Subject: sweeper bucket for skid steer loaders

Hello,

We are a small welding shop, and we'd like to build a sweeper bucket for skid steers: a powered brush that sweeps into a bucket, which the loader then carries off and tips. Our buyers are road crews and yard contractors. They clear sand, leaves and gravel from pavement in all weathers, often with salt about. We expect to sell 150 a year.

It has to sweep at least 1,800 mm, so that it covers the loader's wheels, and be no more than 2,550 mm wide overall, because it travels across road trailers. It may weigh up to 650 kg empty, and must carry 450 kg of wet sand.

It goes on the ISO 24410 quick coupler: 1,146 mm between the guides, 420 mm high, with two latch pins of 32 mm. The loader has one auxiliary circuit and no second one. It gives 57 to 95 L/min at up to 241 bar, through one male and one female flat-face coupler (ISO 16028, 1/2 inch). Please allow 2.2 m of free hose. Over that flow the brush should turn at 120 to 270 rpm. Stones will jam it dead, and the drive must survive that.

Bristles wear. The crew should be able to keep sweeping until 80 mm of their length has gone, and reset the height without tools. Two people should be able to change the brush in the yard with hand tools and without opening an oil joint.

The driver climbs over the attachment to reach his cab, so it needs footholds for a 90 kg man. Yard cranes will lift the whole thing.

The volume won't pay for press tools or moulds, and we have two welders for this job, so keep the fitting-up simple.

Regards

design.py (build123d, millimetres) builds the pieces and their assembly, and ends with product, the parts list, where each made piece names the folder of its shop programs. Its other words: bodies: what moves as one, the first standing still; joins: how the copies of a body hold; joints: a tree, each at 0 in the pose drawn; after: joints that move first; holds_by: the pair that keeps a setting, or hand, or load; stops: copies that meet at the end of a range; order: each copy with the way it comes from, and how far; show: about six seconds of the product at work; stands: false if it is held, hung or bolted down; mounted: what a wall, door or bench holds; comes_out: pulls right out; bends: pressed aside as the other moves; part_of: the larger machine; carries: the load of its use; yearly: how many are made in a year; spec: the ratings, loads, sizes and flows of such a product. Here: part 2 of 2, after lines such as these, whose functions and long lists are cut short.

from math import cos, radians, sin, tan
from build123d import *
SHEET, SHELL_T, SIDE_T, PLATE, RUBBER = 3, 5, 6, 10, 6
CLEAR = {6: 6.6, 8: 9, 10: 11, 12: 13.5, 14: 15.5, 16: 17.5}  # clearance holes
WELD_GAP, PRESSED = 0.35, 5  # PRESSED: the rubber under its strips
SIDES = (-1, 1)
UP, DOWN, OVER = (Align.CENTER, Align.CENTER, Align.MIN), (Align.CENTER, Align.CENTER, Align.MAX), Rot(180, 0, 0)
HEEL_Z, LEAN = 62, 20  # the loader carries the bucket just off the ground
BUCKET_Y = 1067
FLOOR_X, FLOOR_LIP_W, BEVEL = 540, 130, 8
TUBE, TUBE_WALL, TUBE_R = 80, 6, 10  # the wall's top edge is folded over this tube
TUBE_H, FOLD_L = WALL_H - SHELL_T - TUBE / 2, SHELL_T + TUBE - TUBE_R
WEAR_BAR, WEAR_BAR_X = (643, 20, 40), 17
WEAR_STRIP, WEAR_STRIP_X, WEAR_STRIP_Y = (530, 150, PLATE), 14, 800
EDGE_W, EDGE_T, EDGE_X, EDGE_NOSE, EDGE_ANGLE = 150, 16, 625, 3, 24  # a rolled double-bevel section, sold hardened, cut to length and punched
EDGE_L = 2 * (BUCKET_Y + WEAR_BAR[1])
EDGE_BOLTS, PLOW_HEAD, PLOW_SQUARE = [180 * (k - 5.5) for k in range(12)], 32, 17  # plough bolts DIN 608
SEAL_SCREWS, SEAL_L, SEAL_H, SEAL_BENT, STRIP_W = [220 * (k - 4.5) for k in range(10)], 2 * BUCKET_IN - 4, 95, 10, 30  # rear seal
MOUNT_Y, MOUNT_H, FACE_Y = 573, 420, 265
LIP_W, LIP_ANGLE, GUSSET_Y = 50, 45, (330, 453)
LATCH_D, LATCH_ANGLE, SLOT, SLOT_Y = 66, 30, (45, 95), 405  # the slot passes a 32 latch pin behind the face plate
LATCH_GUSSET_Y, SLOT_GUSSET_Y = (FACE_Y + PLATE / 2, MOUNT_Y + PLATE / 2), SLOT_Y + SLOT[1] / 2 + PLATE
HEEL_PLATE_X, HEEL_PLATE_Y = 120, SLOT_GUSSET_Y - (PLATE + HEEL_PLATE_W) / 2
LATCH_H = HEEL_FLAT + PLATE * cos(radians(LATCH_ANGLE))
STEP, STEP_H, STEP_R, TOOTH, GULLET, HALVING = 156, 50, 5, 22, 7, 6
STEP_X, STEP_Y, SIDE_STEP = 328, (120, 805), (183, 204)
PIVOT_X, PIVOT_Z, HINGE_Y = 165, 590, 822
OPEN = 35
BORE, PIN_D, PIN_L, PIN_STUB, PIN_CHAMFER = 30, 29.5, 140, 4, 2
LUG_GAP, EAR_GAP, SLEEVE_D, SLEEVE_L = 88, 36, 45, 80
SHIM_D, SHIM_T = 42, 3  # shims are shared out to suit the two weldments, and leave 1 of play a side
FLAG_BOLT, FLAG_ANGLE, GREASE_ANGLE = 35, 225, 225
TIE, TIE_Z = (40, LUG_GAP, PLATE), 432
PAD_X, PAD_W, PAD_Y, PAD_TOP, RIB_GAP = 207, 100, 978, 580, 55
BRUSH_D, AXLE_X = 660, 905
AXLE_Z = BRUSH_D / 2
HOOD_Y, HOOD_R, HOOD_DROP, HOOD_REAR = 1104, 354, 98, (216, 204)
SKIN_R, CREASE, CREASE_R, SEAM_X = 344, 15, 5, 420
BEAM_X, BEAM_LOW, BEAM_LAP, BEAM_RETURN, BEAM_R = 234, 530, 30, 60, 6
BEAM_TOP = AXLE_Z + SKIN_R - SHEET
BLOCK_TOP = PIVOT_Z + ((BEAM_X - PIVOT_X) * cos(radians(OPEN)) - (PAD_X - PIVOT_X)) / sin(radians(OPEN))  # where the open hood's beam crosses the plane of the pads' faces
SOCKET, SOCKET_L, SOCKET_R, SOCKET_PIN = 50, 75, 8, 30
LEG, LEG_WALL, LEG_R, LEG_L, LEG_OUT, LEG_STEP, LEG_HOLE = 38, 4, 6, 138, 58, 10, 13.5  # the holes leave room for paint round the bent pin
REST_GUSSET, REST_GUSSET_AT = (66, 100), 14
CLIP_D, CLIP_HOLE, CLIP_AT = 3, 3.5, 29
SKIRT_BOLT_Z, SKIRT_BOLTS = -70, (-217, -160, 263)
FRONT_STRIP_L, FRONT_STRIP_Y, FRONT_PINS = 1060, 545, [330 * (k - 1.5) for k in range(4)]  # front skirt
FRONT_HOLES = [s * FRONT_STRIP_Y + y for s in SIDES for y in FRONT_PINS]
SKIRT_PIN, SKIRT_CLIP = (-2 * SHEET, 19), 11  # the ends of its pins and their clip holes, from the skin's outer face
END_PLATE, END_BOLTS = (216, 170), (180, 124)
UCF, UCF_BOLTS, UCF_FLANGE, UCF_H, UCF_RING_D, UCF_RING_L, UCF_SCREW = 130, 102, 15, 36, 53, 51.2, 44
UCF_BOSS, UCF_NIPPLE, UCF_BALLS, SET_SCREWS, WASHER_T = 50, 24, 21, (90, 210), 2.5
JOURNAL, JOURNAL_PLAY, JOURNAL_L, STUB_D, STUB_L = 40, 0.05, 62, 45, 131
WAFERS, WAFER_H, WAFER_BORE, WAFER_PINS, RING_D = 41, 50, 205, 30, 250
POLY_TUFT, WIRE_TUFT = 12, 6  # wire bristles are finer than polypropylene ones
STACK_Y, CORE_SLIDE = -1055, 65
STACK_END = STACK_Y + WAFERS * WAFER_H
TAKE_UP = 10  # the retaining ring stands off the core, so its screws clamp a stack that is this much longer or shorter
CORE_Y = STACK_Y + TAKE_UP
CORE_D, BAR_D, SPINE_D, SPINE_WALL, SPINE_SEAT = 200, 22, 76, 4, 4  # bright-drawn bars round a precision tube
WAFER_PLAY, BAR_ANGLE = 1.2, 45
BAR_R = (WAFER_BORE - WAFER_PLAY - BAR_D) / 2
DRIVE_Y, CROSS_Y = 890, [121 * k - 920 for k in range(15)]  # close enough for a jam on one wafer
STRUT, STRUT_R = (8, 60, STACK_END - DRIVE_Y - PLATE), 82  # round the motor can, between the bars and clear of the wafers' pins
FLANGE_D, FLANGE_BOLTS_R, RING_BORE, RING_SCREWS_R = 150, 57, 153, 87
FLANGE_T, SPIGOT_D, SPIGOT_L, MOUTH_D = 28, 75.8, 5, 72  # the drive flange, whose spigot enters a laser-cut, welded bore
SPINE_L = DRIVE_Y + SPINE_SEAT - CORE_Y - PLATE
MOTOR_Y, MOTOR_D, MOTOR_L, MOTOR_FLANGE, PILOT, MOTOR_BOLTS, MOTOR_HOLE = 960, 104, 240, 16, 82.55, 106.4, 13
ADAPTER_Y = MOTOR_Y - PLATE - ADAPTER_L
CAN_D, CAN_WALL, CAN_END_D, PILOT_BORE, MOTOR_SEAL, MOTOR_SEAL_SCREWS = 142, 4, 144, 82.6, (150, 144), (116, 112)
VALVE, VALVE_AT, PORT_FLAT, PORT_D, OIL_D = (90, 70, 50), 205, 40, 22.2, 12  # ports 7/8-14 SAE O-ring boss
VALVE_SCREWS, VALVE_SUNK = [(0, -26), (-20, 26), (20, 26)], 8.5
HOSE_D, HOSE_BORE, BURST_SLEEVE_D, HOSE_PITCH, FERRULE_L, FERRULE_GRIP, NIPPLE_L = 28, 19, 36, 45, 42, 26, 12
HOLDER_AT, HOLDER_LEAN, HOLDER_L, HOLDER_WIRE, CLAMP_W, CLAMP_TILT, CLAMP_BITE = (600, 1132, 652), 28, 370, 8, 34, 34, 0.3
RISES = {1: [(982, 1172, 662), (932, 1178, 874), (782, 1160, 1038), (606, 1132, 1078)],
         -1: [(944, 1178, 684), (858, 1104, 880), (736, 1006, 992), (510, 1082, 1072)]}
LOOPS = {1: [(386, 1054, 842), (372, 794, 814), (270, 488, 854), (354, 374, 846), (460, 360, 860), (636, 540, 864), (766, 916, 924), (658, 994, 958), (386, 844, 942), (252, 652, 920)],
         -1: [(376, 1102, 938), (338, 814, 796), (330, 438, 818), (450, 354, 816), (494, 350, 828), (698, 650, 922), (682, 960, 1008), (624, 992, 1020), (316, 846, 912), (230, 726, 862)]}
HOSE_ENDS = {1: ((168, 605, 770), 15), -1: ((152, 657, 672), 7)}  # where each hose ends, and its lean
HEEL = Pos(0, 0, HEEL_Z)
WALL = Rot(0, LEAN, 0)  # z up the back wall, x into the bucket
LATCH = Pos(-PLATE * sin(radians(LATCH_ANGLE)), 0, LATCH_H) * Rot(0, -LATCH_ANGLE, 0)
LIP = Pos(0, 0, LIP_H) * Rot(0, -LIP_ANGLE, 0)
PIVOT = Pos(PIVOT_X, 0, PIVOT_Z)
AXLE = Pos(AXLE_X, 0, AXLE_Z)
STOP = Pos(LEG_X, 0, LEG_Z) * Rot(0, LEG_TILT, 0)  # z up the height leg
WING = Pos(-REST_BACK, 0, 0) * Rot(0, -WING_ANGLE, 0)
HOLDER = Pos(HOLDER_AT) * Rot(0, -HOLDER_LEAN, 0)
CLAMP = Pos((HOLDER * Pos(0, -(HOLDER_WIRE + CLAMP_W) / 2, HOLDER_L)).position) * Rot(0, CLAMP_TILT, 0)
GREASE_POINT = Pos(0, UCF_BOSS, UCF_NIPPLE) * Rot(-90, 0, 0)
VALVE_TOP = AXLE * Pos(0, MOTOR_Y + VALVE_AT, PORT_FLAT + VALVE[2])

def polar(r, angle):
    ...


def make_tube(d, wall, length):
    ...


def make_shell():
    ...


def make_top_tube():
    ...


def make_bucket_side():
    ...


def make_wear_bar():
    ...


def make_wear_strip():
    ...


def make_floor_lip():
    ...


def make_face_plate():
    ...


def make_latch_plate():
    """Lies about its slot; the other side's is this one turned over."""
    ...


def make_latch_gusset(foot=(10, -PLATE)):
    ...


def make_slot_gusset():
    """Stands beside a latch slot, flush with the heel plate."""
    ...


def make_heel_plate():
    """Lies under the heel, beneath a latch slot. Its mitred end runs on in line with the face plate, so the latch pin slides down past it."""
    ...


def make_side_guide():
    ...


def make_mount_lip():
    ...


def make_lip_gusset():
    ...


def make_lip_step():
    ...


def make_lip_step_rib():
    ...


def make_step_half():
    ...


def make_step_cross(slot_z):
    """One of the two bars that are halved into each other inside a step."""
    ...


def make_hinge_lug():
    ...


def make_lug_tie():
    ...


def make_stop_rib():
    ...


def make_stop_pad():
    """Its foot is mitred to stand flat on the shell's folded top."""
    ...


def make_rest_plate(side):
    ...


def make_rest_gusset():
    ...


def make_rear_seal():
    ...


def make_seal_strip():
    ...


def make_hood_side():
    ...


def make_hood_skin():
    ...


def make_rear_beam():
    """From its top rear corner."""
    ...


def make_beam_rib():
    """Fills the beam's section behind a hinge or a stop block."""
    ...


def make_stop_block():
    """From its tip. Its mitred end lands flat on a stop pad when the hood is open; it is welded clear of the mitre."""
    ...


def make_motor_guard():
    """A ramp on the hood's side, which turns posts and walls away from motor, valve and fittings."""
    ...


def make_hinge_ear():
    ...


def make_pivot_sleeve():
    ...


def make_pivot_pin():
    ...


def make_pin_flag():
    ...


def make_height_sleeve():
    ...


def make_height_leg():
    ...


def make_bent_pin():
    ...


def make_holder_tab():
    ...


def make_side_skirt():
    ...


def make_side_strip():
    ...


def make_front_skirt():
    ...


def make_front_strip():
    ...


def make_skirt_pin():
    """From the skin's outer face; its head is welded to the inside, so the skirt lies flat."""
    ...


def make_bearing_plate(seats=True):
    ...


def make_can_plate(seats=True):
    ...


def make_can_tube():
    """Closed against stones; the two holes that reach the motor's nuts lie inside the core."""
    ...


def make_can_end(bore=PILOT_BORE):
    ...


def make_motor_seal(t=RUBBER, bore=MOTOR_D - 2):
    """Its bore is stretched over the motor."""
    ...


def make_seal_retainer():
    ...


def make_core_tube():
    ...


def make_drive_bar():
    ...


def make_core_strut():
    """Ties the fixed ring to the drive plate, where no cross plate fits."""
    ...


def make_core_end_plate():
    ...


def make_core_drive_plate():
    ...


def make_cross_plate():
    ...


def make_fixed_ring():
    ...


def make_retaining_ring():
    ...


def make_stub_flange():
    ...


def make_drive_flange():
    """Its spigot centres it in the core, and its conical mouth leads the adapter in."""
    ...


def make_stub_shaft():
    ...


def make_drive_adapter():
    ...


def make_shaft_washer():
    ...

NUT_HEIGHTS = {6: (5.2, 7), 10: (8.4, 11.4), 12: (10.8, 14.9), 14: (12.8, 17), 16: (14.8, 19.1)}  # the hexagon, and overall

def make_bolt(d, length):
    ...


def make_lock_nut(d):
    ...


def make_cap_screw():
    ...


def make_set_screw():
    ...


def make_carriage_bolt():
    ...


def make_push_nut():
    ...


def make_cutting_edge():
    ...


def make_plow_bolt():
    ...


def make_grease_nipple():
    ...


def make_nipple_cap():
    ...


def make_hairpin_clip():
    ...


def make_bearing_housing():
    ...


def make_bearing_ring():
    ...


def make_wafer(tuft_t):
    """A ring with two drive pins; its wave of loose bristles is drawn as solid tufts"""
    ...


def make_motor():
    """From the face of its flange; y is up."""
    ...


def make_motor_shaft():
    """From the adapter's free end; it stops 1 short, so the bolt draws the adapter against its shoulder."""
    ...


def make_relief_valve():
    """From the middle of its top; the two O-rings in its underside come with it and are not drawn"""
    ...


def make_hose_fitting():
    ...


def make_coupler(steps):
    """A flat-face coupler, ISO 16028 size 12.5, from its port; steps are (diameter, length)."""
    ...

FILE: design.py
def port(side):
    return VALVE_TOP * Pos(side * HOSE_PITCH / 2, 0, 0)


def hose_end(side):
    at, lean = HOSE_ENDS[side]
    return Pos(at) * Rot(0, lean, 0) * Pos(0, 0, FERRULE_GRIP - FERRULE_L)

def make_hose(side):
    def straight(place, z0, z1):
        return Edge.make_line((place * Pos(0, 0, z0)).position, (place * Pos(0, 0, z1)).position)

    seat = FERRULE_L - FERRULE_GRIP
    first = straight(port(side), seat, FERRULE_L + 5)
    held = straight(CLAMP * Pos(side * HOSE_PITCH / 2, 0, 0), 10, -10)
    last = straight(hose_end(side), FERRULE_L + 5, seat)
    rise = Spline(first @ 1, *RISES[side], held @ 0, tangents=(first % 1, held % 0), tangent_scalars=(1, 1))
    loop = Spline(held @ 1, *LOOPS[side], last @ 0, tangents=(held % 1, last % 0), tangent_scalars=(1, 1))
    with BuildPart() as hose:
        for path, d in ((first, HOSE_D), (rise, BURST_SLEEVE_D), (held, HOSE_D), (loop, BURST_SLEEVE_D), (last, HOSE_D)):
            with BuildSketch(Plane(path @ 0, z_dir=path % 0)):
                Circle(d / 2)
                Circle(HOSE_BORE / 2, mode=Mode.SUBTRACT)
            sweep(path=path)
    return hose.part


def make_hose_holder():
    """A close-wound spring on an M10 stud, whose wire runs on up to an eye."""
    coil_r, coil_l, pitch = 16, 192, HOLDER_WIRE
    with BuildPart() as holder:
        with BuildLine():
            coil = Helix(pitch, coil_l, coil_r, center=(0, 0, 6))
            bend = Spline(coil @ 1, (0, 12, coil_l + 14), (0, 0, coil_l + 42), tangents=(coil % 1, (0, 0, 1)))
            Line(bend @ 1, (0, 0, HOLDER_L - 6))
        with BuildSketch(Plane(coil @ 0, z_dir=coil % 0)):
            Circle(HOLDER_WIRE / 2 - 0.2)
        sweep()
        Cylinder(coil_r + 5, 14, align=UP)
        Cylinder(10 / 2, 22, align=DOWN)
        with BuildSketch(Plane.XZ), Locations((0, HOLDER_L)):
            Circle(9)
            Circle(CLEAR[6] / 2, mode=Mode.SUBTRACT)
        extrude(amount=HOLDER_WIRE / 2, both=True)
    return holder.part


def make_hose_clamp():
    """One of two halves, which the bolt draws onto both hoses."""
    with BuildPart() as clamp:
        with BuildSketch():
            Rectangle(14, CLAMP_W)
            with GridLocations(HOSE_PITCH, 0, 2, 1):
                Circle(CLAMP_W / 2)
                Circle(HOSE_D / 2 - CLAMP_BITE, mode=Mode.SUBTRACT)
            split(bisect_by=Plane.XZ, keep=Keep.BOTTOM)
        extrude(amount=7, both=True)
        with Locations(Plane.XZ):
            Hole(CLEAR[6] / 2)
    return clamp.part


def across(y, way):
    """At y, with z along +y or -y and its own y up."""
    return Location(Plane((0, y, 0), (-way, 0, 0), (0, way, 0)))


if __name__ == "__main__":
    BACK = HEEL * WALL
    AHEAD = Location(Plane.YZ)  # z forward, x across
    nut_10, nut_12 = make_lock_nut(10), make_lock_nut(12)
    steps = [HEEL * Pos(SIDE_STEP[0], BUCKET_Y + STEP / 2, SIDE_STEP[1]), *[Pos(STEP_X, y, BEAM_TOP) for y in STEP_Y]]
    hinges = [PIVOT * Pos(0, s * HINGE_Y, 0) for s in SIDES]
    flags = [hinge * across(-s * (LUG_GAP / 2 + PLATE), -s) * Rot(0, 0, 270 + s * (FLAG_ANGLE - 270)) for s, hinge in zip(SIDES, hinges)]
    sleeves = [hinge * Rot(0, GREASE_ANGLE, 0) * Rot(90, 0, 0) * Pos(0, 0, -SLEEVE_L / 2) for hinge in hinges]
    legs = [STOP * Pos(0, s * (HOOD_Y + SOCKET / 2), 0) for s in SIDES]
    rests = [STOP * Pos(0, s * BUCKET_Y, -LEG_OUT) for s in SIDES]
    seal = BACK * Pos(SHELL_T + TUBE, 0, TUBE_H) * AHEAD
    front = AXLE * Pos(SKIN_R, 0, SKIRT_BOLT_Z) * AHEAD
    skirt_bolts = [(AXLE * Pos(x, 0, SKIRT_BOLT_Z) * across(s * HOOD_Y, s), SIDE_T) for s in SIDES for x in SKIRT_BOLTS]
    right, left = (AXLE * across(s * HOOD_Y, s) for s in SIDES)
    end_bolts = [end * p for end in (right, left) for p in GridLocations(*END_BOLTS, 2, 2)]
    bearing = right * Pos(0, 0, PLATE)
    bearing_bolts = [bearing * p for p in GridLocations(UCF_BOLTS, UCF_BOLTS, 2, 2)]
    bearing_nipple = bearing * GREASE_POINT
    stub, drive, motor, adapter = AXLE * across(CORE_Y, -1), *(AXLE * across(y, 1) for y in (DRIVE_Y, MOTOR_Y, ADAPTER_Y))
    flange_bolts = list(PolarLocations(FLANGE_BOLTS_R, 4))
    wafers = [AXLE * across(STACK_Y + k * WAFER_H, 1) * Rot(0, 0, 180 * k) for k in range(WAFERS)]
    can = AXLE * across(HOOD_Y, 1)

    def copies_at(piece, places):
        return [place * piece for place in places]

    assembly = Compound(children=[
        HEEL * make_shell(),  # Shell-1
        BACK * Pos(SHELL_T + TUBE / 2, 0, TUBE_H) * make_top_tube(),  # Top tube-1
        HEEL * Pos(FLOOR_X, 0, 0) * make_floor_lip(),  # Floor lip-1
        *copies_at(make_bucket_side(), [HEEL * Pos(0, s * (BUCKET_Y - SIDE_T / 2), 0) for s in SIDES]),  # Bucket side
        *copies_at(make_wear_bar(), [HEEL * Pos(WEAR_BAR_X, s * (BUCKET_Y + WEAR_BAR[1] / 2), 0) for s in SIDES]),  # Wear bar
        *copies_at(make_wear_strip(), [HEEL * Pos(WEAR_STRIP_X, s * WEAR_STRIP_Y, -PLATE) for s in SIDES]),  # Wear strip
        *copies_at(make_face_plate(), [BACK * Pos(0, s * (MOUNT_Y + FACE_Y) / 2, LATCH_H) for s in SIDES]),  # Face plate
        *copies_at(make_latch_plate(), [BACK * LATCH * Pos(0, s * SLOT_Y, -PLATE / 2) * Rot(90 - 90 * s, 0, 0) for s in SIDES]),  # Latch plate
        *copies_at(make_latch_gusset(), [HEEL * Pos(0, s * y, 0) for s in SIDES for y in LATCH_GUSSET_Y]),  # Latch gusset
        *copies_at(make_slot_gusset(), [HEEL * Pos(0, s * SLOT_GUSSET_Y, 0) for s in SIDES]),  # Slot gusset
        *copies_at(make_heel_plate(), [HEEL * Pos(0, s * HEEL_PLATE_Y, 0) for s in SIDES]),  # Heel plate
        *copies_at(make_side_guide(), [BACK * Pos(0, s * (MOUNT_Y + PLATE / 2), 0) for s in SIDES]),  # Side guide
        BACK * LIP * Pos(-LIP_W, 0, 0) * make_mount_lip(),  # Mount lip-1
        *copies_at(make_lip_gusset(), [BACK * Pos(0, s * y, 0) for s in SIDES for y in GUSSET_Y]),  # Lip gusset
        HEEL * make_lip_step(),  # Lip step-1
        HEEL * make_lip_step_rib(),  # Lip step rib-1
        *copies_at(make_step_half(), [step * Rot(0, 0, a) for step in steps for a in (0, 180)]),  # Step half
        *copies_at(make_step_cross(STEP_H), steps),  # Lower step bar
        *copies_at(make_step_cross(0), [step * Rot(0, 0, 90) for step in steps]),  # Upper step bar
        *copies_at(make_hinge_lug(), [hinge * Pos(0, s * (LUG_GAP + PLATE) / 2, 0) for hinge in hinges for s in SIDES]),  # Hinge lug
        *copies_at(make_lug_tie(), [HEEL * Pos(TIE_Z * tan(radians(LEAN)) - TIE[0], s * HINGE_Y, TIE_Z) for s in SIDES]),  # Lug tie
        *copies_at(make_stop_rib(), [HEEL * Pos(0, s * PAD_Y + t * RIB_GAP / 2, 0) for s in SIDES for t in SIDES]),  # Stop rib
        *copies_at(make_stop_pad(), [HEEL * Pos(0, s * PAD_Y, 0) for s in SIDES]),  # Stop pad
        rests[0] * make_rest_plate(-1),  # Right rest plate-1
        rests[1] * make_rest_plate(1),  # Left rest plate-1
        *copies_at(make_rest_gusset(), [rest * WING * Pos(-REST_GUSSET_AT, 0, -PLATE) * Rot(0, 0, 90 - 90 * s) for s, rest in zip(SIDES, rests)]),  # Rest gusset
        HEEL * Pos(EDGE_X, 0, -EDGE_T) * make_cutting_edge(),  # Cutting edge-1

        *copies_at(make_plow_bolt(), [HEEL * Pos(EDGE_X, y, -EDGE_T) * OVER for y in EDGE_BOLTS]),  # Edge bolt
        *copies_at(make_lock_nut(16), [HEEL * Pos(EDGE_X, y, PLATE) for y in EDGE_BOLTS]),  # Edge nut
        seal * make_rear_seal(),  # Rear seal-1
        seal * Pos(0, 0, PRESSED) * make_seal_strip(),  # Seal strip-1
        *copies_at(make_bolt(6, 16), [seal * Pos(y, 0, PRESSED + SHEET) for y in SEAL_SCREWS]),  # Seal screw

        AXLE * make_hood_skin(),  # Hood skin-1
        Pos(BEAM_X, 0, BEAM_TOP) * make_rear_beam(),  # Rear beam-1
        *copies_at(make_beam_rib(), [Pos(BEAM_X, s * y, BEAM_TOP) for s in SIDES for y in (HINGE_Y, PAD_Y)]),  # Beam rib
        *copies_at(make_stop_block(), [Pos(BEAM_X, s * PAD_Y, BLOCK_TOP) * OVER for s in SIDES]),  # Stop block
        *copies_at(make_hood_side(), [AXLE * Pos(0, s * (HOOD_Y - SIDE_T / 2), 0) for s in SIDES]),  # Hood side
        *copies_at(make_hinge_ear(), [hinge * Pos(0, s * (EAR_GAP + PLATE) / 2, 0) for hinge in hinges for s in SIDES]),  # Hinge ear
        *copies_at(make_pivot_sleeve(), sleeves),  # Pivot sleeve
        *copies_at(make_height_sleeve(), legs),  # Height sleeve

        HOLDER * make_holder_tab(),  # Holder tab-1
        AXLE * Pos(0, HOOD_Y, 0) * make_motor_guard(),  # Motor guard-1
        *copies_at(make_tube(SHIM_D, (SHIM_D - BORE) / 2, SHIM_T), [hinge * across(s * LUG_GAP / 2, -s) for hinge in hinges for s in SIDES]),  # Pivot shim
        *copies_at(make_pivot_pin(), [flag * Pos(0, 0, SIDE_T + PIN_STUB - PIN_L) for flag in flags]),  # Pivot pin
        *copies_at(make_pin_flag(), flags),  # Pin flag
        *copies_at(make_bolt(10, 30), [flag * Pos(FLAG_BOLT, 0, SIDE_T) for flag in flags]),  # Flag bolt
        *copies_at(nut_10, [flag * Pos(FLAG_BOLT, 0, -PLATE) * OVER for flag in flags]),  # Flag nut
        *copies_at(make_grease_nipple(), [*[sleeve * Pos(SLEEVE_D / 2, 0, SLEEVE_L / 2) * Rot(0, 90, 0) for sleeve in sleeves], bearing_nipple]),  # Grease nipple
        bearing_nipple * make_nipple_cap(),  # Nipple cap-1
        *copies_at(make_height_leg(), [leg * Pos(0, 0, -LEG_OUT) for leg in legs]),  # Height leg
        *copies_at(make_bent_pin(), [leg * Pos(0, 0, SOCKET_PIN) for leg in legs]),  # Bent pin
        *copies_at(make_hairpin_clip(), [*[leg * Pos(CLIP_AT, 0, SOCKET_PIN) * Rot(0, 0, 90 - 90 * s) for s, leg in zip(SIDES, legs)],
                                         *[AXLE * Pos(SKIN_R + SKIRT_CLIP + 0.2, y, SKIRT_BOLT_Z) for y in FRONT_HOLES]]),  # Hairpin clip
        *copies_at(make_skirt_pin(), [front * Pos(y, 0, 0) for y in FRONT_HOLES]),  # Skirt pin
        *copies_at(make_side_skirt(), [AXLE * Pos(0, s * (HOOD_Y + RUBBER / 2), 0) for s in SIDES]),  # Side skirt
        *copies_at(make_side_strip(), [AXLE * Pos(0, s * (HOOD_Y + PRESSED + SHEET / 2), 0) for s in SIDES]),  # Side strip
        front * make_front_skirt(),  # Front skirt-1
        *copies_at(make_front_strip(), [front * Pos(s * FRONT_STRIP_Y, 0, RUBBER) for s in SIDES]),  # Front strip
        *copies_at(make_bolt(10, 35), [place * Pos(0, 0, -t) * OVER for place, t in skirt_bolts]),  # Skirt bolt
        *copies_at(nut_10, [place * Pos(0, 0, PRESSED + SHEET) for place, t in skirt_bolts]),  # Skirt nut

        drive * Pos(0, 0, SPINE_SEAT - SPINE_L) * make_core_tube(),  # Core tube-1
        *copies_at(make_cross_plate(), [AXLE * across(y, 1) for y in CROSS_Y]),  # Cross plate
        stub * Pos(0, 0, -PLATE) * make_core_end_plate(),  # Core end plate-1
        drive * make_core_drive_plate(),  # Core drive plate-1
        *copies_at(make_drive_bar(), [AXLE * across(CORE_Y, 1) * p for p in PolarLocations(BAR_R, 4, BAR_ANGLE)]),  # Drive bar
        *copies_at(make_core_strut(), [drive * Pos(0, 0, PLATE) * p for p in PolarLocations(STRUT_R, 4)]),  # Core strut
        AXLE * across(STACK_END, 1) * make_fixed_ring(),  # Fixed ring-1
        stub * make_stub_flange(),  # Stub flange-1
        stub * Pos(0, 0, -PLATE) * make_stub_shaft(),  # Stub shaft-1
        *copies_at(make_bolt(12, 40), [stub * p * Pos(0, 0, PLATE) for p in flange_bolts]),  # Stub bolt
        drive * Pos(0, 0, PLATE) * make_drive_flange(),  # Drive flange-1
        *copies_at(make_bolt(12, 60), [drive * p * Pos(0, 0, PLATE + FLANGE_T) for p in flange_bolts]),  # Drive bolt
        *copies_at(nut_12, [end * p * OVER for end in (stub * Pos(0, 0, -PLATE), drive) for p in flange_bolts]),  # Core nut
        *copies_at(make_wafer(POLY_TUFT), wafers[::2]),  # Poly wafer
        *copies_at(make_wafer(WIRE_TUFT), wafers[1::2]),  # Wire wafer
        stub * Pos(0, 0, TAKE_UP) * make_retaining_ring(),  # Retaining ring-1
        *copies_at(make_bolt(10, 40), [stub * p * Pos(0, 0, TAKE_UP + SIDE_T) for p in PolarLocations(RING_SCREWS_R, 4)]),  # Ring screw

        *copies_at(make_carriage_bolt(), [p * Pos(0, 0, -SIDE_T) * OVER for p in end_bolts]),  # Carriage bolt
        *copies_at(make_push_nut(), end_bolts),  # Push nut
        *copies_at(make_tube(24, 5.5, WASHER_T), [p * Pos(0, 0, PLATE) for p in end_bolts]),  # Plate washer
        *copies_at(nut_12, [p * Pos(0, 0, PLATE + WASHER_T) for p in end_bolts]),  # Plate nut
        right * make_bearing_plate(),  # Bearing plate-1
        bearing * make_bearing_housing(),  # Bearing housing-1
        bearing * make_bearing_ring(),  # Bearing ring-1
        *copies_at(make_set_screw(), [bearing * Rot(0, 0, a) * Pos((JOURNAL - JOURNAL_PLAY) / 2 + 8, 0, UCF_SCREW) * Rot(0, 90, 0) for a in SET_SCREWS]),  # Set screw
        *copies_at(make_bolt(14, 55), [p * Pos(0, 0, -PLATE) * OVER for p in bearing_bolts]),  # Bearing bolt
        *copies_at(make_tube(28, 6.5, WASHER_T), [p * Pos(0, 0, UCF_FLANGE) for p in bearing_bolts]),  # Bearing washer
        *copies_at(make_lock_nut(14), [p * Pos(0, 0, UCF_FLANGE + WASHER_T) for p in bearing_bolts]),  # Bearing nut
        can * make_can_plate(),  # Can plate-1
        motor * make_can_tube(),  # Can tube-1
        motor * Pos(0, 0, -PLATE) * make_can_end(),  # Can end-1
        motor * make_motor(),  # Motor-1
        adapter * make_motor_shaft(),  # Motor shaft-1
        *copies_at(make_bolt(12, 45), [motor * Pos(s * MOTOR_BOLTS / 2, 0, -PLATE) * OVER for s in SIDES]),  # Motor bolt
        *copies_at(nut_12, [motor * Pos(s * MOTOR_BOLTS / 2, 0, MOTOR_FLANGE) for s in SIDES]),  # Motor nut
        adapter * make_drive_adapter(),  # Drive adapter-1
        adapter * Pos(0, 0, -SHELL_T) * make_shaft_washer(),  # Shaft washer-1
        adapter * Pos(0, 0, -SHELL_T) * OVER * make_bolt(8, 25),  # Shaft bolt-1
        can * Pos(0, 0, PLATE) * make_motor_seal(),  # Motor seal-1
        can * Pos(0, 0, PLATE + PRESSED) * make_seal_retainer(),  # Seal retainer-1
        *copies_at(make_bolt(8, 20), [can * p * Pos(0, 0, PLATE + PRESSED + SHEET) for p in GridLocations(*MOTOR_SEAL_SCREWS, 2, 2)]),  # Retainer screw
        VALVE_TOP * make_relief_valve(),  # Relief valve-1
        *copies_at(make_cap_screw(), [VALVE_TOP * Pos(*p, -VALVE_SUNK) for p in VALVE_SCREWS]),  # Valve screw
        *copies_at(make_hose_fitting(), [place(s) for s in SIDES for place in (port, hose_end)]),  # Hose fitting
        make_hose(-1),  # Return hose-1
        make_hose(1),  # Pressure hose-1
        hose_end(-1) * make_coupler([(38, 22), (35, 4), (38, 14), (35, 3), (38, 11)]),  # Female coupler-1
        hose_end(1) * make_coupler([(34, 16), (30, 6), (22, 4), (24.5, 18)]),  # Male coupler-1
        HOLDER * make_hose_holder(),  # Hose holder-1
        HOLDER * Pos(0, 0, -SIDE_T) * OVER * nut_10,  # Holder nut-1
        *copies_at(make_hose_clamp(), [CLAMP * Rot(0, 0, a) for a in (0, 180)]),  # Hose clamp
        CLAMP * across(CLAMP_W / 2 + HOLDER_WIRE, 1) * make_bolt(6, 55),  # Clamp bolt-1
        CLAMP * across(-CLAMP_W / 2, -1) * make_lock_nut(6),  # Clamp nut-1
    ])

S235, S355, PAINT, ZINC = "mild steel S235", "structural steel S355", "#2a2a2c paint", "zinc steel"
MADE = {
    (S355, PAINT): ["Shell", "Top tube", "Floor lip", "Bucket side", "Wear bar", "Wear strip", "Face plate", "Latch plate", "Latch gusset", "Slot gusset", "Heel plate", "Side guide",
                    "Mount lip", "Lip gusset", "Hinge lug", "Lug tie", "Stop rib", "Stop pad", "Rest gusset", "Rear beam", "Hood side", "Hinge ear", "Pivot sleeve", "Height sleeve", "Height leg",
                    "Holder tab", "Skirt pin", "Core tube", "Cross plate", "Core end plate", "Core drive plate", "Drive bar", "Core strut", "Fixed ring", "Retaining ring",
                    "Bearing plate", "Can plate", "Can end", "Can tube", "Right rest plate", "Left rest plate", "Beam rib", "Motor guard", "Stop block"],
    (S235, PAINT): ["Lip step", "Lip step rib", "Step half", "Lower step bar", "Upper step bar", "Hood skin", "Seal strip",
                    "Side strip", "Front strip", "Seal retainer"],
    (S355, ZINC): ["Pivot pin", "Pin flag", "Bent pin", "Stub shaft", "Stub flange", "Shaft washer"],
    ("alloy steel 42CrMo4", "blackened steel"): ["Drive adapter"],
    ("steel C45", "blackened steel"): ["Drive flange"],
    ("rubber EPDM", "#3c3b3a rubber"): ["Side skirt", "Front skirt", "Rear seal"],
    ("rubber NBR", "black rubber"): ["Motor seal"],
}
STANDARD = {
    "ISO4017 M6x55": ["Clamp bolt"], "ISO4017 M10x30": ["Flag bolt"], "ISO4017 M10x35": ["Skirt bolt"], "ISO4017 M12x40": ["Stub bolt"],
    "ISO4017 M12x60": ["Drive bolt"], "ISO4017 M14x55": ["Bearing bolt"], "ISO7089 M12": ["Plate washer"], "ISO7089 M14": ["Bearing washer"],
    "ISO7040 M6": ["Clamp nut"], "ISO7040 M10": ["Flag nut", "Skirt nut", "Holder nut"],
}
FULL_NUTS = {  # diameter, pitch, grams
    "Core nut": (12, 1.75, 18), "Plate nut": (12, 1.75, 18), "Motor nut": (12, 1.75, 18), "Bearing nut": (14, 2, 27), "Edge nut": (16, 2, 38),
}
LOCKED = {  # screws in tapped holes: head, diameter, pitch, length, grams
    "Seal screw": ("hexagon", 6, 1, 16, 6), "Retainer screw": ("hexagon", 8, 1.25, 20, 13), "Shaft bolt": ("hexagon", 8, 1.25, 25, 15),
    "Ring screw": ("hexagon", 10, 1.5, 40, 33), "Valve screw": ("socket cap", 8, 1.25, 55, 27),
}
MOTOR = "orbital hydraulic motor 400 cm3/rev, 95 L/min, 172 bar, SAE A flange, 14-tooth splined shaft"
BEARING = "flange bearing unit UCF208"
HOSE = "hydraulic hose 3/4 x 144 in, ISO 18752, 280 bar, in a woven burst sleeve to ISO 3457, labelled at its coupler: push both couplers home before turning on the oil"


def bought(name, finish, material, grams, *threads, **more):
    return {"bought": name, "finish": finish, "material": material, "grams": grams, "threads": list(threads), **more}


def thread(male, d, pitch, start, end):
    return {"male": male, "d": d, "pitch": pitch, "from": start, "to": end}


def each(name, *span):
    """Copies of a piece: each("Nut", 4) is 1 to 4, each("Nut", 5, 8) is 5 to 8."""
    return [f"{name}-{k}" for k in range(span[0] if len(span) > 1 else 1, span[-1] + 1)]


def welds(pieces, *onto):
    """MIG welds; the long seams are stitched, and no bead is drawn"""
    return [[a, b, "weld"] for a in pieces for b in onto]


def put(pieces, way, travel=60):
    return {"put": pieces if isinstance(pieces, list) else [pieces], "from": way, "travel": travel}


def way_of(place, *direction):
    return list((Rot(place.orientation) * Pos(direction)).position)


PORT_PITCH = 25.4 / 14
ABOVE, BELOW, FORE, AFT, LEFT, RIGHT = [0, 0, 1], [0, 0, -1], [1, 0, 0], [-1, 0, 0], [0, 1, 0], [0, -1, 0]
INSIDE, BEHIND, UP_WALL = way_of(WALL, 1, 0, 0), way_of(WALL, -1, 0, 0), way_of(WALL, 0, 0, 1)
UP_LEG, PIN_OUT = way_of(STOP, 0, 0, 1), way_of(STOP, -1, 0, 0)
ENDS = {1: (RIGHT, LEFT), 2: (LEFT, RIGHT)}  # outward and inward for the right and the left copy
WAFER_STACK = [f"{'Wire' if k % 2 else 'Poly'} wafer-{k // 2 + 1}" for k in range(WAFERS)]


def step_group(n):
    return {"group": f"step {n}", "steps": [put(f"Lower step bar-{n}", ABOVE), put(f"Upper step bar-{n}", ABOVE), put(f"Step half-{2 * n - 1}", FORE, 100), put(f"Step half-{2 * n}", AFT, 100)]}


BUCKET = [
    {"put": ["Shell-1"]}, put("Top tube-1", INSIDE), put("Floor lip-1", FORE), put(each("Wear strip", 2), BELOW),
    *[put(f"{name}-{n}", ENDS[n][0]) for name in ("Bucket side", "Wear bar") for n in ENDS],
    put(each("Face plate", 2), BEHIND), put(each("Latch plate", 2), AFT), put(each("Latch gusset", 4) + each("Slot gusset", 2), [-1, 0, -1]),
    put(each("Heel plate", 2), BELOW), put("Mount lip-1", BEHIND),
    *[put(f"Side guide-{n}", ENDS[n][0]) for n in ENDS], put(each("Lip gusset", 4), UP_WALL), put("Lip step rib-1", ABOVE), put("Lip step-1", ABOVE),
    put(each("Hinge lug", 4), UP_WALL), put(each("Lug tie", 2), AFT), put(each("Stop rib", 4), UP_WALL), put(each("Stop pad", 2), ABOVE),
    put("Right rest plate-1", RIGHT), put("Left rest plate-1", LEFT), *[put(f"Rest gusset-{n}", ENDS[n][0]) for n in ENDS], step_group(1), put("@step 1", LEFT),
    put("Cutting edge-1", BELOW), put(each("Edge bolt", 12), BELOW), put(each("Edge nut", 12), ABOVE, 30),
    put("Rear seal-1", INSIDE), put("Seal strip-1", INSIDE), put(each("Seal screw", 10), INSIDE, 30),
]
HOOD = [
    {"put": ["Rear beam-1"]}, put(each("Beam rib", 4), FORE, 250), put(each("Stop block", 2), AFT), put("Hood skin-1", ABOVE),
    *[put(f"{name}-{n}", ENDS[n][0]) for name in ("Hood side", "Height sleeve") for n in ENDS],
    put(each("Hinge ear", 4), AFT), *[put(f"Pivot sleeve-{n}", ENDS[n][1], 100) for n in ENDS], put("Holder tab-1", LEFT), put("Motor guard-1", LEFT), put(each("Skirt pin", 8), AFT),
    step_group(2), put("@step 2", ABOVE), step_group(3), put("@step 3", ABOVE),
    put(each("Grease nipple", 2), way_of(Rot(0, GREASE_ANGLE, 0), 1, 0, 0), 15),
    *[step for n, (out, inward) in ENDS.items() for step in (put(each("Carriage bolt", 4 * n - 3, 4 * n), inward, 55), put(each("Push nut", 4 * n - 3, 4 * n), out, 50))],
    put("Front skirt-1", FORE), put(each("Front strip", 2), FORE), put(each("Hairpin clip", 3, 10), ABOVE, 40),
]
SIDE_SKIRTS = [step for n, (out, inward) in ENDS.items() for step in (
    put(f"Side skirt-{n}", out), put(f"Side strip-{n}", out), put(each("Skirt bolt", 3 * n - 2, 3 * n), inward, 40), put(each("Skirt nut", 3 * n - 2, 3 * n), out, 30))]
BRUSH = [
    {"put": ["Core tube-1"]}, *[put(name, LEFT, 2000) for name in each("Cross plate", len(CROSS_Y))], put("Core end plate-1", RIGHT), put("Core drive plate-1", LEFT),
    put(each("Drive bar", 4), LEFT, 2200), put(each("Core strut", 4), LEFT), put("Fixed ring-1", LEFT),
    {"group": "stub", "steps": [{"put": ["Stub shaft-1"]}, put("Stub flange-1", LEFT)]}, put("@stub", RIGHT), put(each("Stub bolt", 4), RIGHT),
    put("Drive flange-1", LEFT, 200), put(each("Drive bolt", 4), LEFT, 200),
    *[{"put": [f"Core nut-{4 * n + k + 1}"], "path": [[0, -25 * s, 0], way_of(across(0, s), *polar(100, 90 * k))]} for n, s in enumerate(SIDES) for k in range(4)],
    *[put(name, RIGHT, 2250) for name in reversed(WAFER_STACK)], put("Retaining ring-1", RIGHT, 150), put(each("Ring screw", 4), RIGHT, 45),
]
BEARING_UNIT = [
    {"put": ["Bearing plate-1"]}, put(["Bearing housing-1", "Bearing ring-1"], RIGHT), put(each("Bearing bolt", 4), LEFT, 70), put(each("Bearing washer", 4), RIGHT, 40),
    put(each("Bearing nut", 4), RIGHT, 40), put("Grease nipple-3", ABOVE, 15), put("Nipple cap-1", ABOVE, 15),
]
DRIVE_UNIT = [
    {"put": ["Can plate-1"]}, put("Can tube-1", RIGHT), put("Can end-1", RIGHT), put(["Motor-1", "Motor shaft-1"], LEFT, 260),
    put("Motor nut-1", FORE), put("Motor nut-2", AFT), put(each("Motor bolt", 2), RIGHT),
    put("Drive adapter-1", RIGHT), put("Shaft washer-1", RIGHT), put("Shaft bolt-1", RIGHT),
    put("Motor seal-1", LEFT, 100), put("Seal retainer-1", LEFT, 100), put(each("Retainer screw", 4), LEFT, 30), put("Relief valve-1", ABOVE), put(each("Valve screw", 3), ABOVE, 70),
]

HYDRAULICS = [
    *[step for s, hose, (first, last), coupler in ((-1, "Return hose-1", each("Hose fitting", 2), "Female coupler-1"), (1, "Pressure hose-1", each("Hose fitting", 3, 4), "Male coupler-1"))
      for step in ({"group": f"line {s}", "steps": [{"put": [hose]}, put(first, BELOW, 30), *[put(name, way_of(hose_end(s), 0, 0, -1), 30) for name in (last, coupler)]]},
                   put(f"@line {s}", ABOVE, 15))],
    put("Hose clamp-1", LEFT, 20), put("Hose clamp-2", RIGHT, 20), put("Hose holder-1", way_of(HOLDER, 0, 0, 1), 30), put("Holder nut-1", way_of(HOLDER, 0, 0, -1), 25),
    put("Clamp bolt-1", LEFT), put("Clamp nut-1", RIGHT, 20),
]


def named(steps):
    """All copies that these steps put."""
    return [name for step in steps for name in (named(step["steps"]) if "group" in step else step["put"]) if name[0] != "@"]


TURNING = ["Bearing ring-1", *each("Set screw", 2), "Motor shaft-1", "Drive adapter-1", "Shaft washer-1", "Shaft bolt-1"]
product = {
    "name": "Skid steer pickup broom",
    "yearly": 150,
    "pieces": {
        **{name: {"folder": name.lower().replace(" ", "_"), "material": material, "finish": finish} for (material, finish), names in MADE.items() for name in names},
        **{name: {"bought": size} for size, names in STANDARD.items() for name in names},
        **{name: bought(f"{head} screw M{d}x{length} 8.8 with locking patch DIN 267-28", ZINC, "steel", grams, thread(True, d, pitch, [0, 0, 0], [0, 0, -length]))
           for name, (head, d, pitch, length, grams) in LOCKED.items()},
        **{name: bought(f"lock nut ISO 7040 M{d} class 10", ZINC, "steel", grams, thread(False, d, pitch, [0, 0, 0], [0, 0, NUT_HEIGHTS[d][1]]))
           for name, (d, pitch, grams) in FULL_NUTS.items()},
        "Motor bolt": bought("hexagon bolt ISO 4017 M12x45 10.9", ZINC, "steel", 53, thread(True, 12, 1.75, [0, 0, 0], [0, 0, -45])),
        "Cutting edge": bought(f"reversible bolt-on cutting edge {EDGE_W} x {EDGE_T} x {EDGE_L}, rolled double bevel, through-hardened to 500 HB", PAINT, "boron steel", 33500),
        "Edge bolt": bought("square-neck plough bolt DIN 608 M16x50 10.9", ZINC, "steel", 90, thread(True, 16, 2, [0, 0, -16], [0, 0, -50])),
        "Carriage bolt": bought("short-neck carriage bolt M12x45 8.8", ZINC, "steel", 58, thread(True, 12, 1.75, [0, 0, -6], [0, 0, -45])),
        "Push nut": bought("push-on bolt retainer clip for M12", ZINC, "spring steel", 1),
        "Pivot shim": bought("shim washers DIN 988 30 x 42, a pack of 3 x 1", ZINC, "steel", 16),
        "Set screw": bought("cup-point set screw M8x1 x 8, supplied with the bearing", "blackened steel", "steel", 2, thread(True, 8, 1, [0, 0, 0], [0, 0, -8])),
        "Grease nipple": bought("grease nipple DIN 71412 A M6", ZINC, "steel", 3, thread(True, 6, 1, [0, 0, 0], [0, 0, -5])),
        "Nipple cap": bought("grease nipple cap", "yellow plastic", "TPE", 1),
        "Hairpin clip": bought("hairpin clip 3 x 55, for a 12.7 pin", ZINC, "spring steel", 8, flexible=True),
        "Bearing housing": bought(BEARING, "#2f5f9c paint", "cast iron", 1500, thread(False, 6, 1, [0, UCF_BOSS, UCF_NIPPLE], [0, UCF_BOSS - 8, UCF_NIPPLE])),
        "Bearing ring": bought(BEARING, "steel", "bearing steel", 400, *[thread(False, 8, 1, [*polar(UCF_RING_D / 2, a)][:2] + [UCF_SCREW], [*polar(JOURNAL / 2, a)][:2] + [UCF_SCREW]) for a in SET_SCREWS]),
        "Poly wafer": bought("convoluted polypropylene brush wafer 205 x 660, bore 205 or more", "#c8641e plastic", "PP", 1300),
        "Wire wafer": bought("convoluted steel wire brush wafer 205 x 660, bore 205 or more", ZINC, "steel", 2000),
        "Motor": bought(MOTOR, "black paint", "cast iron", 11500, *[thread(False, 8, 1.25, [-x, PORT_FLAT, VALVE_AT + y], [-x, PORT_FLAT - 18, VALVE_AT + y]) for x, y in VALVE_SCREWS]),

        "Motor shaft": bought(MOTOR, "steel", "steel", 700, thread(False, 8, 1.25, [0, 0, 1], [0, 0, 26])),
        "Relief valve": bought("motor-mounted dual crossover relief valve, 172 bar, 95 L/min", ZINC, "steel", 2100,
                               *[thread(False, PORT_D, PORT_PITCH, [s * HOSE_PITCH / 2, 0, 0], [s * HOSE_PITCH / 2, 0, -NIPPLE_L - 4]) for s in SIDES]),
        "Hose fitting": bought("crimp hose fitting 3/4 in, swivel male 7/8-14 O-ring boss, with NBR O-ring", ZINC, "steel", 160, thread(True, PORT_D, PORT_PITCH, [0, 0, 0], [0, 0, -NIPPLE_L])),
        "Return hose": bought(HOSE, "#3a3a3c rubber", "rubber NBR", 3900, flexible=True),
        "Pressure hose": bought(HOSE, "#3a3a3c rubber", "rubber NBR", 3900, flexible=True),
        "Female coupler": bought("flat-face coupler ISO 16028 1/2 in, female", ZINC, "steel", 420, thread(False, PORT_D, PORT_PITCH, [0, 0, 0], [0, 0, -NIPPLE_L - 3])),
        "Male coupler": bought("flat-face coupler ISO 16028 1/2 in, male", ZINC, "steel", 260, thread(False, PORT_D, PORT_PITCH, [0, 0, 0], [0, 0, -NIPPLE_L - 3])),
        "Hose holder": bought("close-wound spring hose holder with M10 stud", ZINC, "spring steel", 1100, thread(True, 10, 1.5, [0, 0, 0], [0, 0, -22])),
        "Hose clamp": bought("twin hose clamp half, 28 mm", "black plastic", "PP", 10),
    },
    "bodies": {
        "bucket": named(BUCKET),
        "hood": [name for name in named(HOOD + SIDE_SKIRTS + BEARING_UNIT + DRIVE_UNIT + HYDRAULICS) + each("Plate washer", 8) + each("Plate nut", 8) if name not in TURNING],
        "brush": named(BRUSH) + TURNING,
        **{f"{body} {n}": [f"{name}-{n}"] for n in ENDS for body, name in (("leg", "Height leg"), ("pin", "Bent pin"), ("clip", "Hairpin clip"))},
    },
    "joins": [
        *welds(["Top tube-1", "Floor lip-1", "Mount lip-1", *each("Wear strip", 2), *each("Face plate", 2), *each("Side guide", 2), *each("Latch gusset", 4),
                *each("Slot gusset", 2), *each("Heel plate", 2)], "Shell-1"),
        *welds(each("Bucket side", 2), "Shell-1", "Top tube-1", "Floor lip-1"),
        *welds(["Mount lip-1", "Shell-1"], *each("Lip gusset", 4), "Lip step-1", "Lip step rib-1"),
        *welds([*each("Hinge lug", 4), *each("Stop rib", 4), *each("Stop pad", 2)], "Shell-1"),
        *welds(each("Side guide", 2), "Mount lip-1"), *welds(each("Step half", 2), "Bucket side-2"),
        *welds([*each("Beam rib", 4), *each("Stop block", 2), *each("Hinge ear", 4), *each("Step half", 3, 6), "Hood skin-1"], "Rear beam-1"),
        *welds(each("Hood side", 2), "Rear beam-1", "Hood skin-1"), *welds(["Holder tab-1", "Motor guard-1"], "Hood side-2"), *welds(each("Skirt pin", 8), "Hood skin-1"),
        *[join for n in (1, 2, 3) for join in welds(each("Step half", 2 * n - 1, 2 * n), f"Lower step bar-{n}", f"Upper step bar-{n}")],
        *[join for n, rest in ((1, "Right rest plate-1"), (2, "Left rest plate-1")) for join in (
            *welds([f"Wear bar-{n}", rest, f"Rest gusset-{n}"], f"Bucket side-{n}"), *welds([f"Rest gusset-{n}"], rest),
            *welds([f"Face plate-{n}", f"Side guide-{n}", *each("Latch gusset", 2 * n - 1, 2 * n)], f"Latch plate-{n}"), *welds([f"Slot gusset-{n}"], f"Latch plate-{n}", f"Heel plate-{n}"),
            *welds(each("Hinge lug", 2 * n - 1, 2 * n), f"Lug tie-{n}"), *welds(each("Stop rib", 2 * n - 1, 2 * n), f"Stop pad-{n}"),
            *welds(each("Hinge ear", 2 * n - 1, 2 * n), f"Pivot sleeve-{n}"), *welds([f"Height sleeve-{n}"], f"Hood side-{n}"), *welds([f"Pin flag-{n}"], f"Pivot pin-{n}"))],
        *welds([*each("Cross plate", len(CROSS_Y)), "Core end plate-1", "Core drive plate-1"], "Core tube-1", *each("Drive bar", 4)), *welds(each("Drive bar", 4), "Fixed ring-1"),
        *welds(each("Core strut", 4), "Core drive plate-1", "Fixed ring-1"),
        *welds(["Stub flange-1"], "Stub shaft-1"), *welds(["Can tube-1"], "Can plate-1", "Can end-1"),
        *[[f"Hose fitting-{k}", "Return hose-1" if k < 3 else "Pressure hose-1", "crimp"] for k in (1, 2, 3, 4)],
        *[[half, hose, "clamp"] for half in each("Hose clamp", 2) for hose in ("Return hose-1", "Pressure hose-1")],
        *[[f"Push nut-{k}", f"Carriage bolt-{k}", "clamp"] for k in range(1, 9)],
        *[[f"Hairpin clip-{k + 2}", f"Skirt pin-{k}", "snap"] for k in range(1, 9)],
        ["Nipple cap-1", "Grease nipple-3", "snap"],
    ],
    "joints": [
        # The hood lies on its legs by its weight, and hangs open once the bucket tips past 77 degrees.
        {"name": "hood", "type": "hinge", "on": "bucket", "moves": "hood", "at": [PIVOT_X, 0, PIVOT_Z], "axis": RIGHT, "range": [0, OPEN], "holds_by": "load"},
        {"name": "brush", "type": "hinge", "on": "hood", "moves": "brush", "at": [AXLE_X, 0, AXLE_Z], "axis": LEFT},
        # With the hood held up by its eyes, a leg slides through all its holes, and out at either end
        *[joint for s, n in zip(SIDES, ENDS) for at in [list((STOP * Pos(0, s * (HOOD_Y + SOCKET / 2), SOCKET_PIN)).position)] for joint in (
            {"name": f"clip {n}", "type": "slide", "on": f"pin {n}", "moves": f"clip {n}", "at": at, "axis": UP_LEG, "range": [0, 40], "comes_out": True,
             "holds_by": [f"Hairpin clip-{n}", f"Bent pin-{n}"]},
            {"name": f"pin {n}", "type": "slide", "on": "hood", "moves": f"pin {n}", "at": at, "axis": PIN_OUT, "range": [0, 75], "comes_out": True,
             "after": {f"clip {n}": 40}, "holds_by": "hand"},  # unclipped and let go, it slides back in
            {"name": f"leg {n}", "type": "slide", "on": "hood", "moves": f"leg {n}", "at": at, "axis": UP_LEG, "range": [LEG_OUT - LEG_L, LEG_L], "comes_out": True,
             "after": {"hood": OPEN, f"clip {n}": 40, f"pin {n}": 75}, "holds_by": [f"Bent pin-{n}", f"Height leg-{n}"]})],
    ],
    "stops": [{"joint": "hood", "at": 0, "between": ["Height leg-1", "Right rest plate-1"]}, {"joint": "hood", "at": OPEN, "between": ["Stop block-1", "Stop pad-1"]},
              *[{"joint": f"pin {n}", "at": 0, "between": [f"Bent pin-{n}", f"Height sleeve-{n}"]} for n in ENDS]],
    "bends": [["Rear seal-1", "Rear beam-1"], *[[f"Hairpin clip-{n}", f"Bent pin-{n}"] for n in ENDS], *[[f"Hairpin clip-{k + 2}", f"Skirt pin-{k}"] for k in range(1, 9)]],
    # Each weldment is painted or plated before anything is bolted to it. The hoses bend as they go in, and only their swivels turn
    "order": [
        *BUCKET,
        {"group": "broom", "steps": [
            *HOOD, *SIDE_SKIRTS, {"group": "brush", "steps": BRUSH}, {"put": ["@brush"], "path": [[0, CORE_SLIDE, 0], [0, 0, -700]]},
            {"group": "bearing", "steps": BEARING_UNIT}, put("@bearing", RIGHT, 90), put(each("Plate washer", 4), RIGHT, 40), put(each("Plate nut", 4), RIGHT, 40),
            *[put(f"Set screw-{n}", way_of(across(0, -1), *polar(1, a)), 12) for n, a in enumerate(SET_SCREWS, 1)],
            {"group": "drive", "steps": DRIVE_UNIT}, put("@drive", LEFT, 260), put(each("Plate washer", 5, 8), LEFT, 40), put(each("Plate nut", 5, 8), LEFT, 40)]},
        put("@broom", [1, 0, 1], 500), put(each("Pivot shim", 4), ABOVE),
        *[step for n, (out, inward) in ENDS.items() for step in (
            {"group": f"pivot {n}", "steps": [{"put": [f"Pivot pin-{n}"]}, put(f"Pin flag-{n}", inward, 20)]}, put(f"@pivot {n}", inward, 150),
            put(f"Flag nut-{n}", AFT), put(f"Flag bolt-{n}", inward, 40))],
        put(each("Height leg", 2), UP_LEG, 140), put(each("Bent pin", 2), PIN_OUT, 80), put(each("Hairpin clip", 2), UP_LEG, 40),
        *HYDRAULICS,
    ],
    "show": [{"move": {"brush": -720}, "seconds": 2, "steady": True}, {"move": {"hood": OPEN, "brush": -1080}, "seconds": 1.5},
             {"move": {"brush": -1440}, "seconds": 1, "steady": True}, {"move": {"hood": 0}, "seconds": 1.5}],
    # The 5000 N are debris, spread over the shell's floor
    "carries": [{"on": ["Shell-1"], "newtons": 5000}, {"on": each("Step half", 3, 4), "newtons": 1000}],
    "spec": {
        "grams": 575000,
        # The hood's stops carry the bucket when the broom is lifted by its eyes
        "loads": [{"joint": "brush", "newton_metres": 900}, {"joint": "hood", "newton_metres": 750}, {"in": "Pressure hose-1", "bar": 241}],
        "flows": [{"of": "hydraulic oil", "bar": 172, "bore": 10, **{end: list((hose_end(s) * Pos(0, 0, -25)).position) for end, s in (("in", 1), ("out", -1))}}],
    },
    "stands": False, "part_of": "skid steer loader", "mounted": each("Face plate", 2),  # it bears on these, but hangs by its lip and latch plates
}
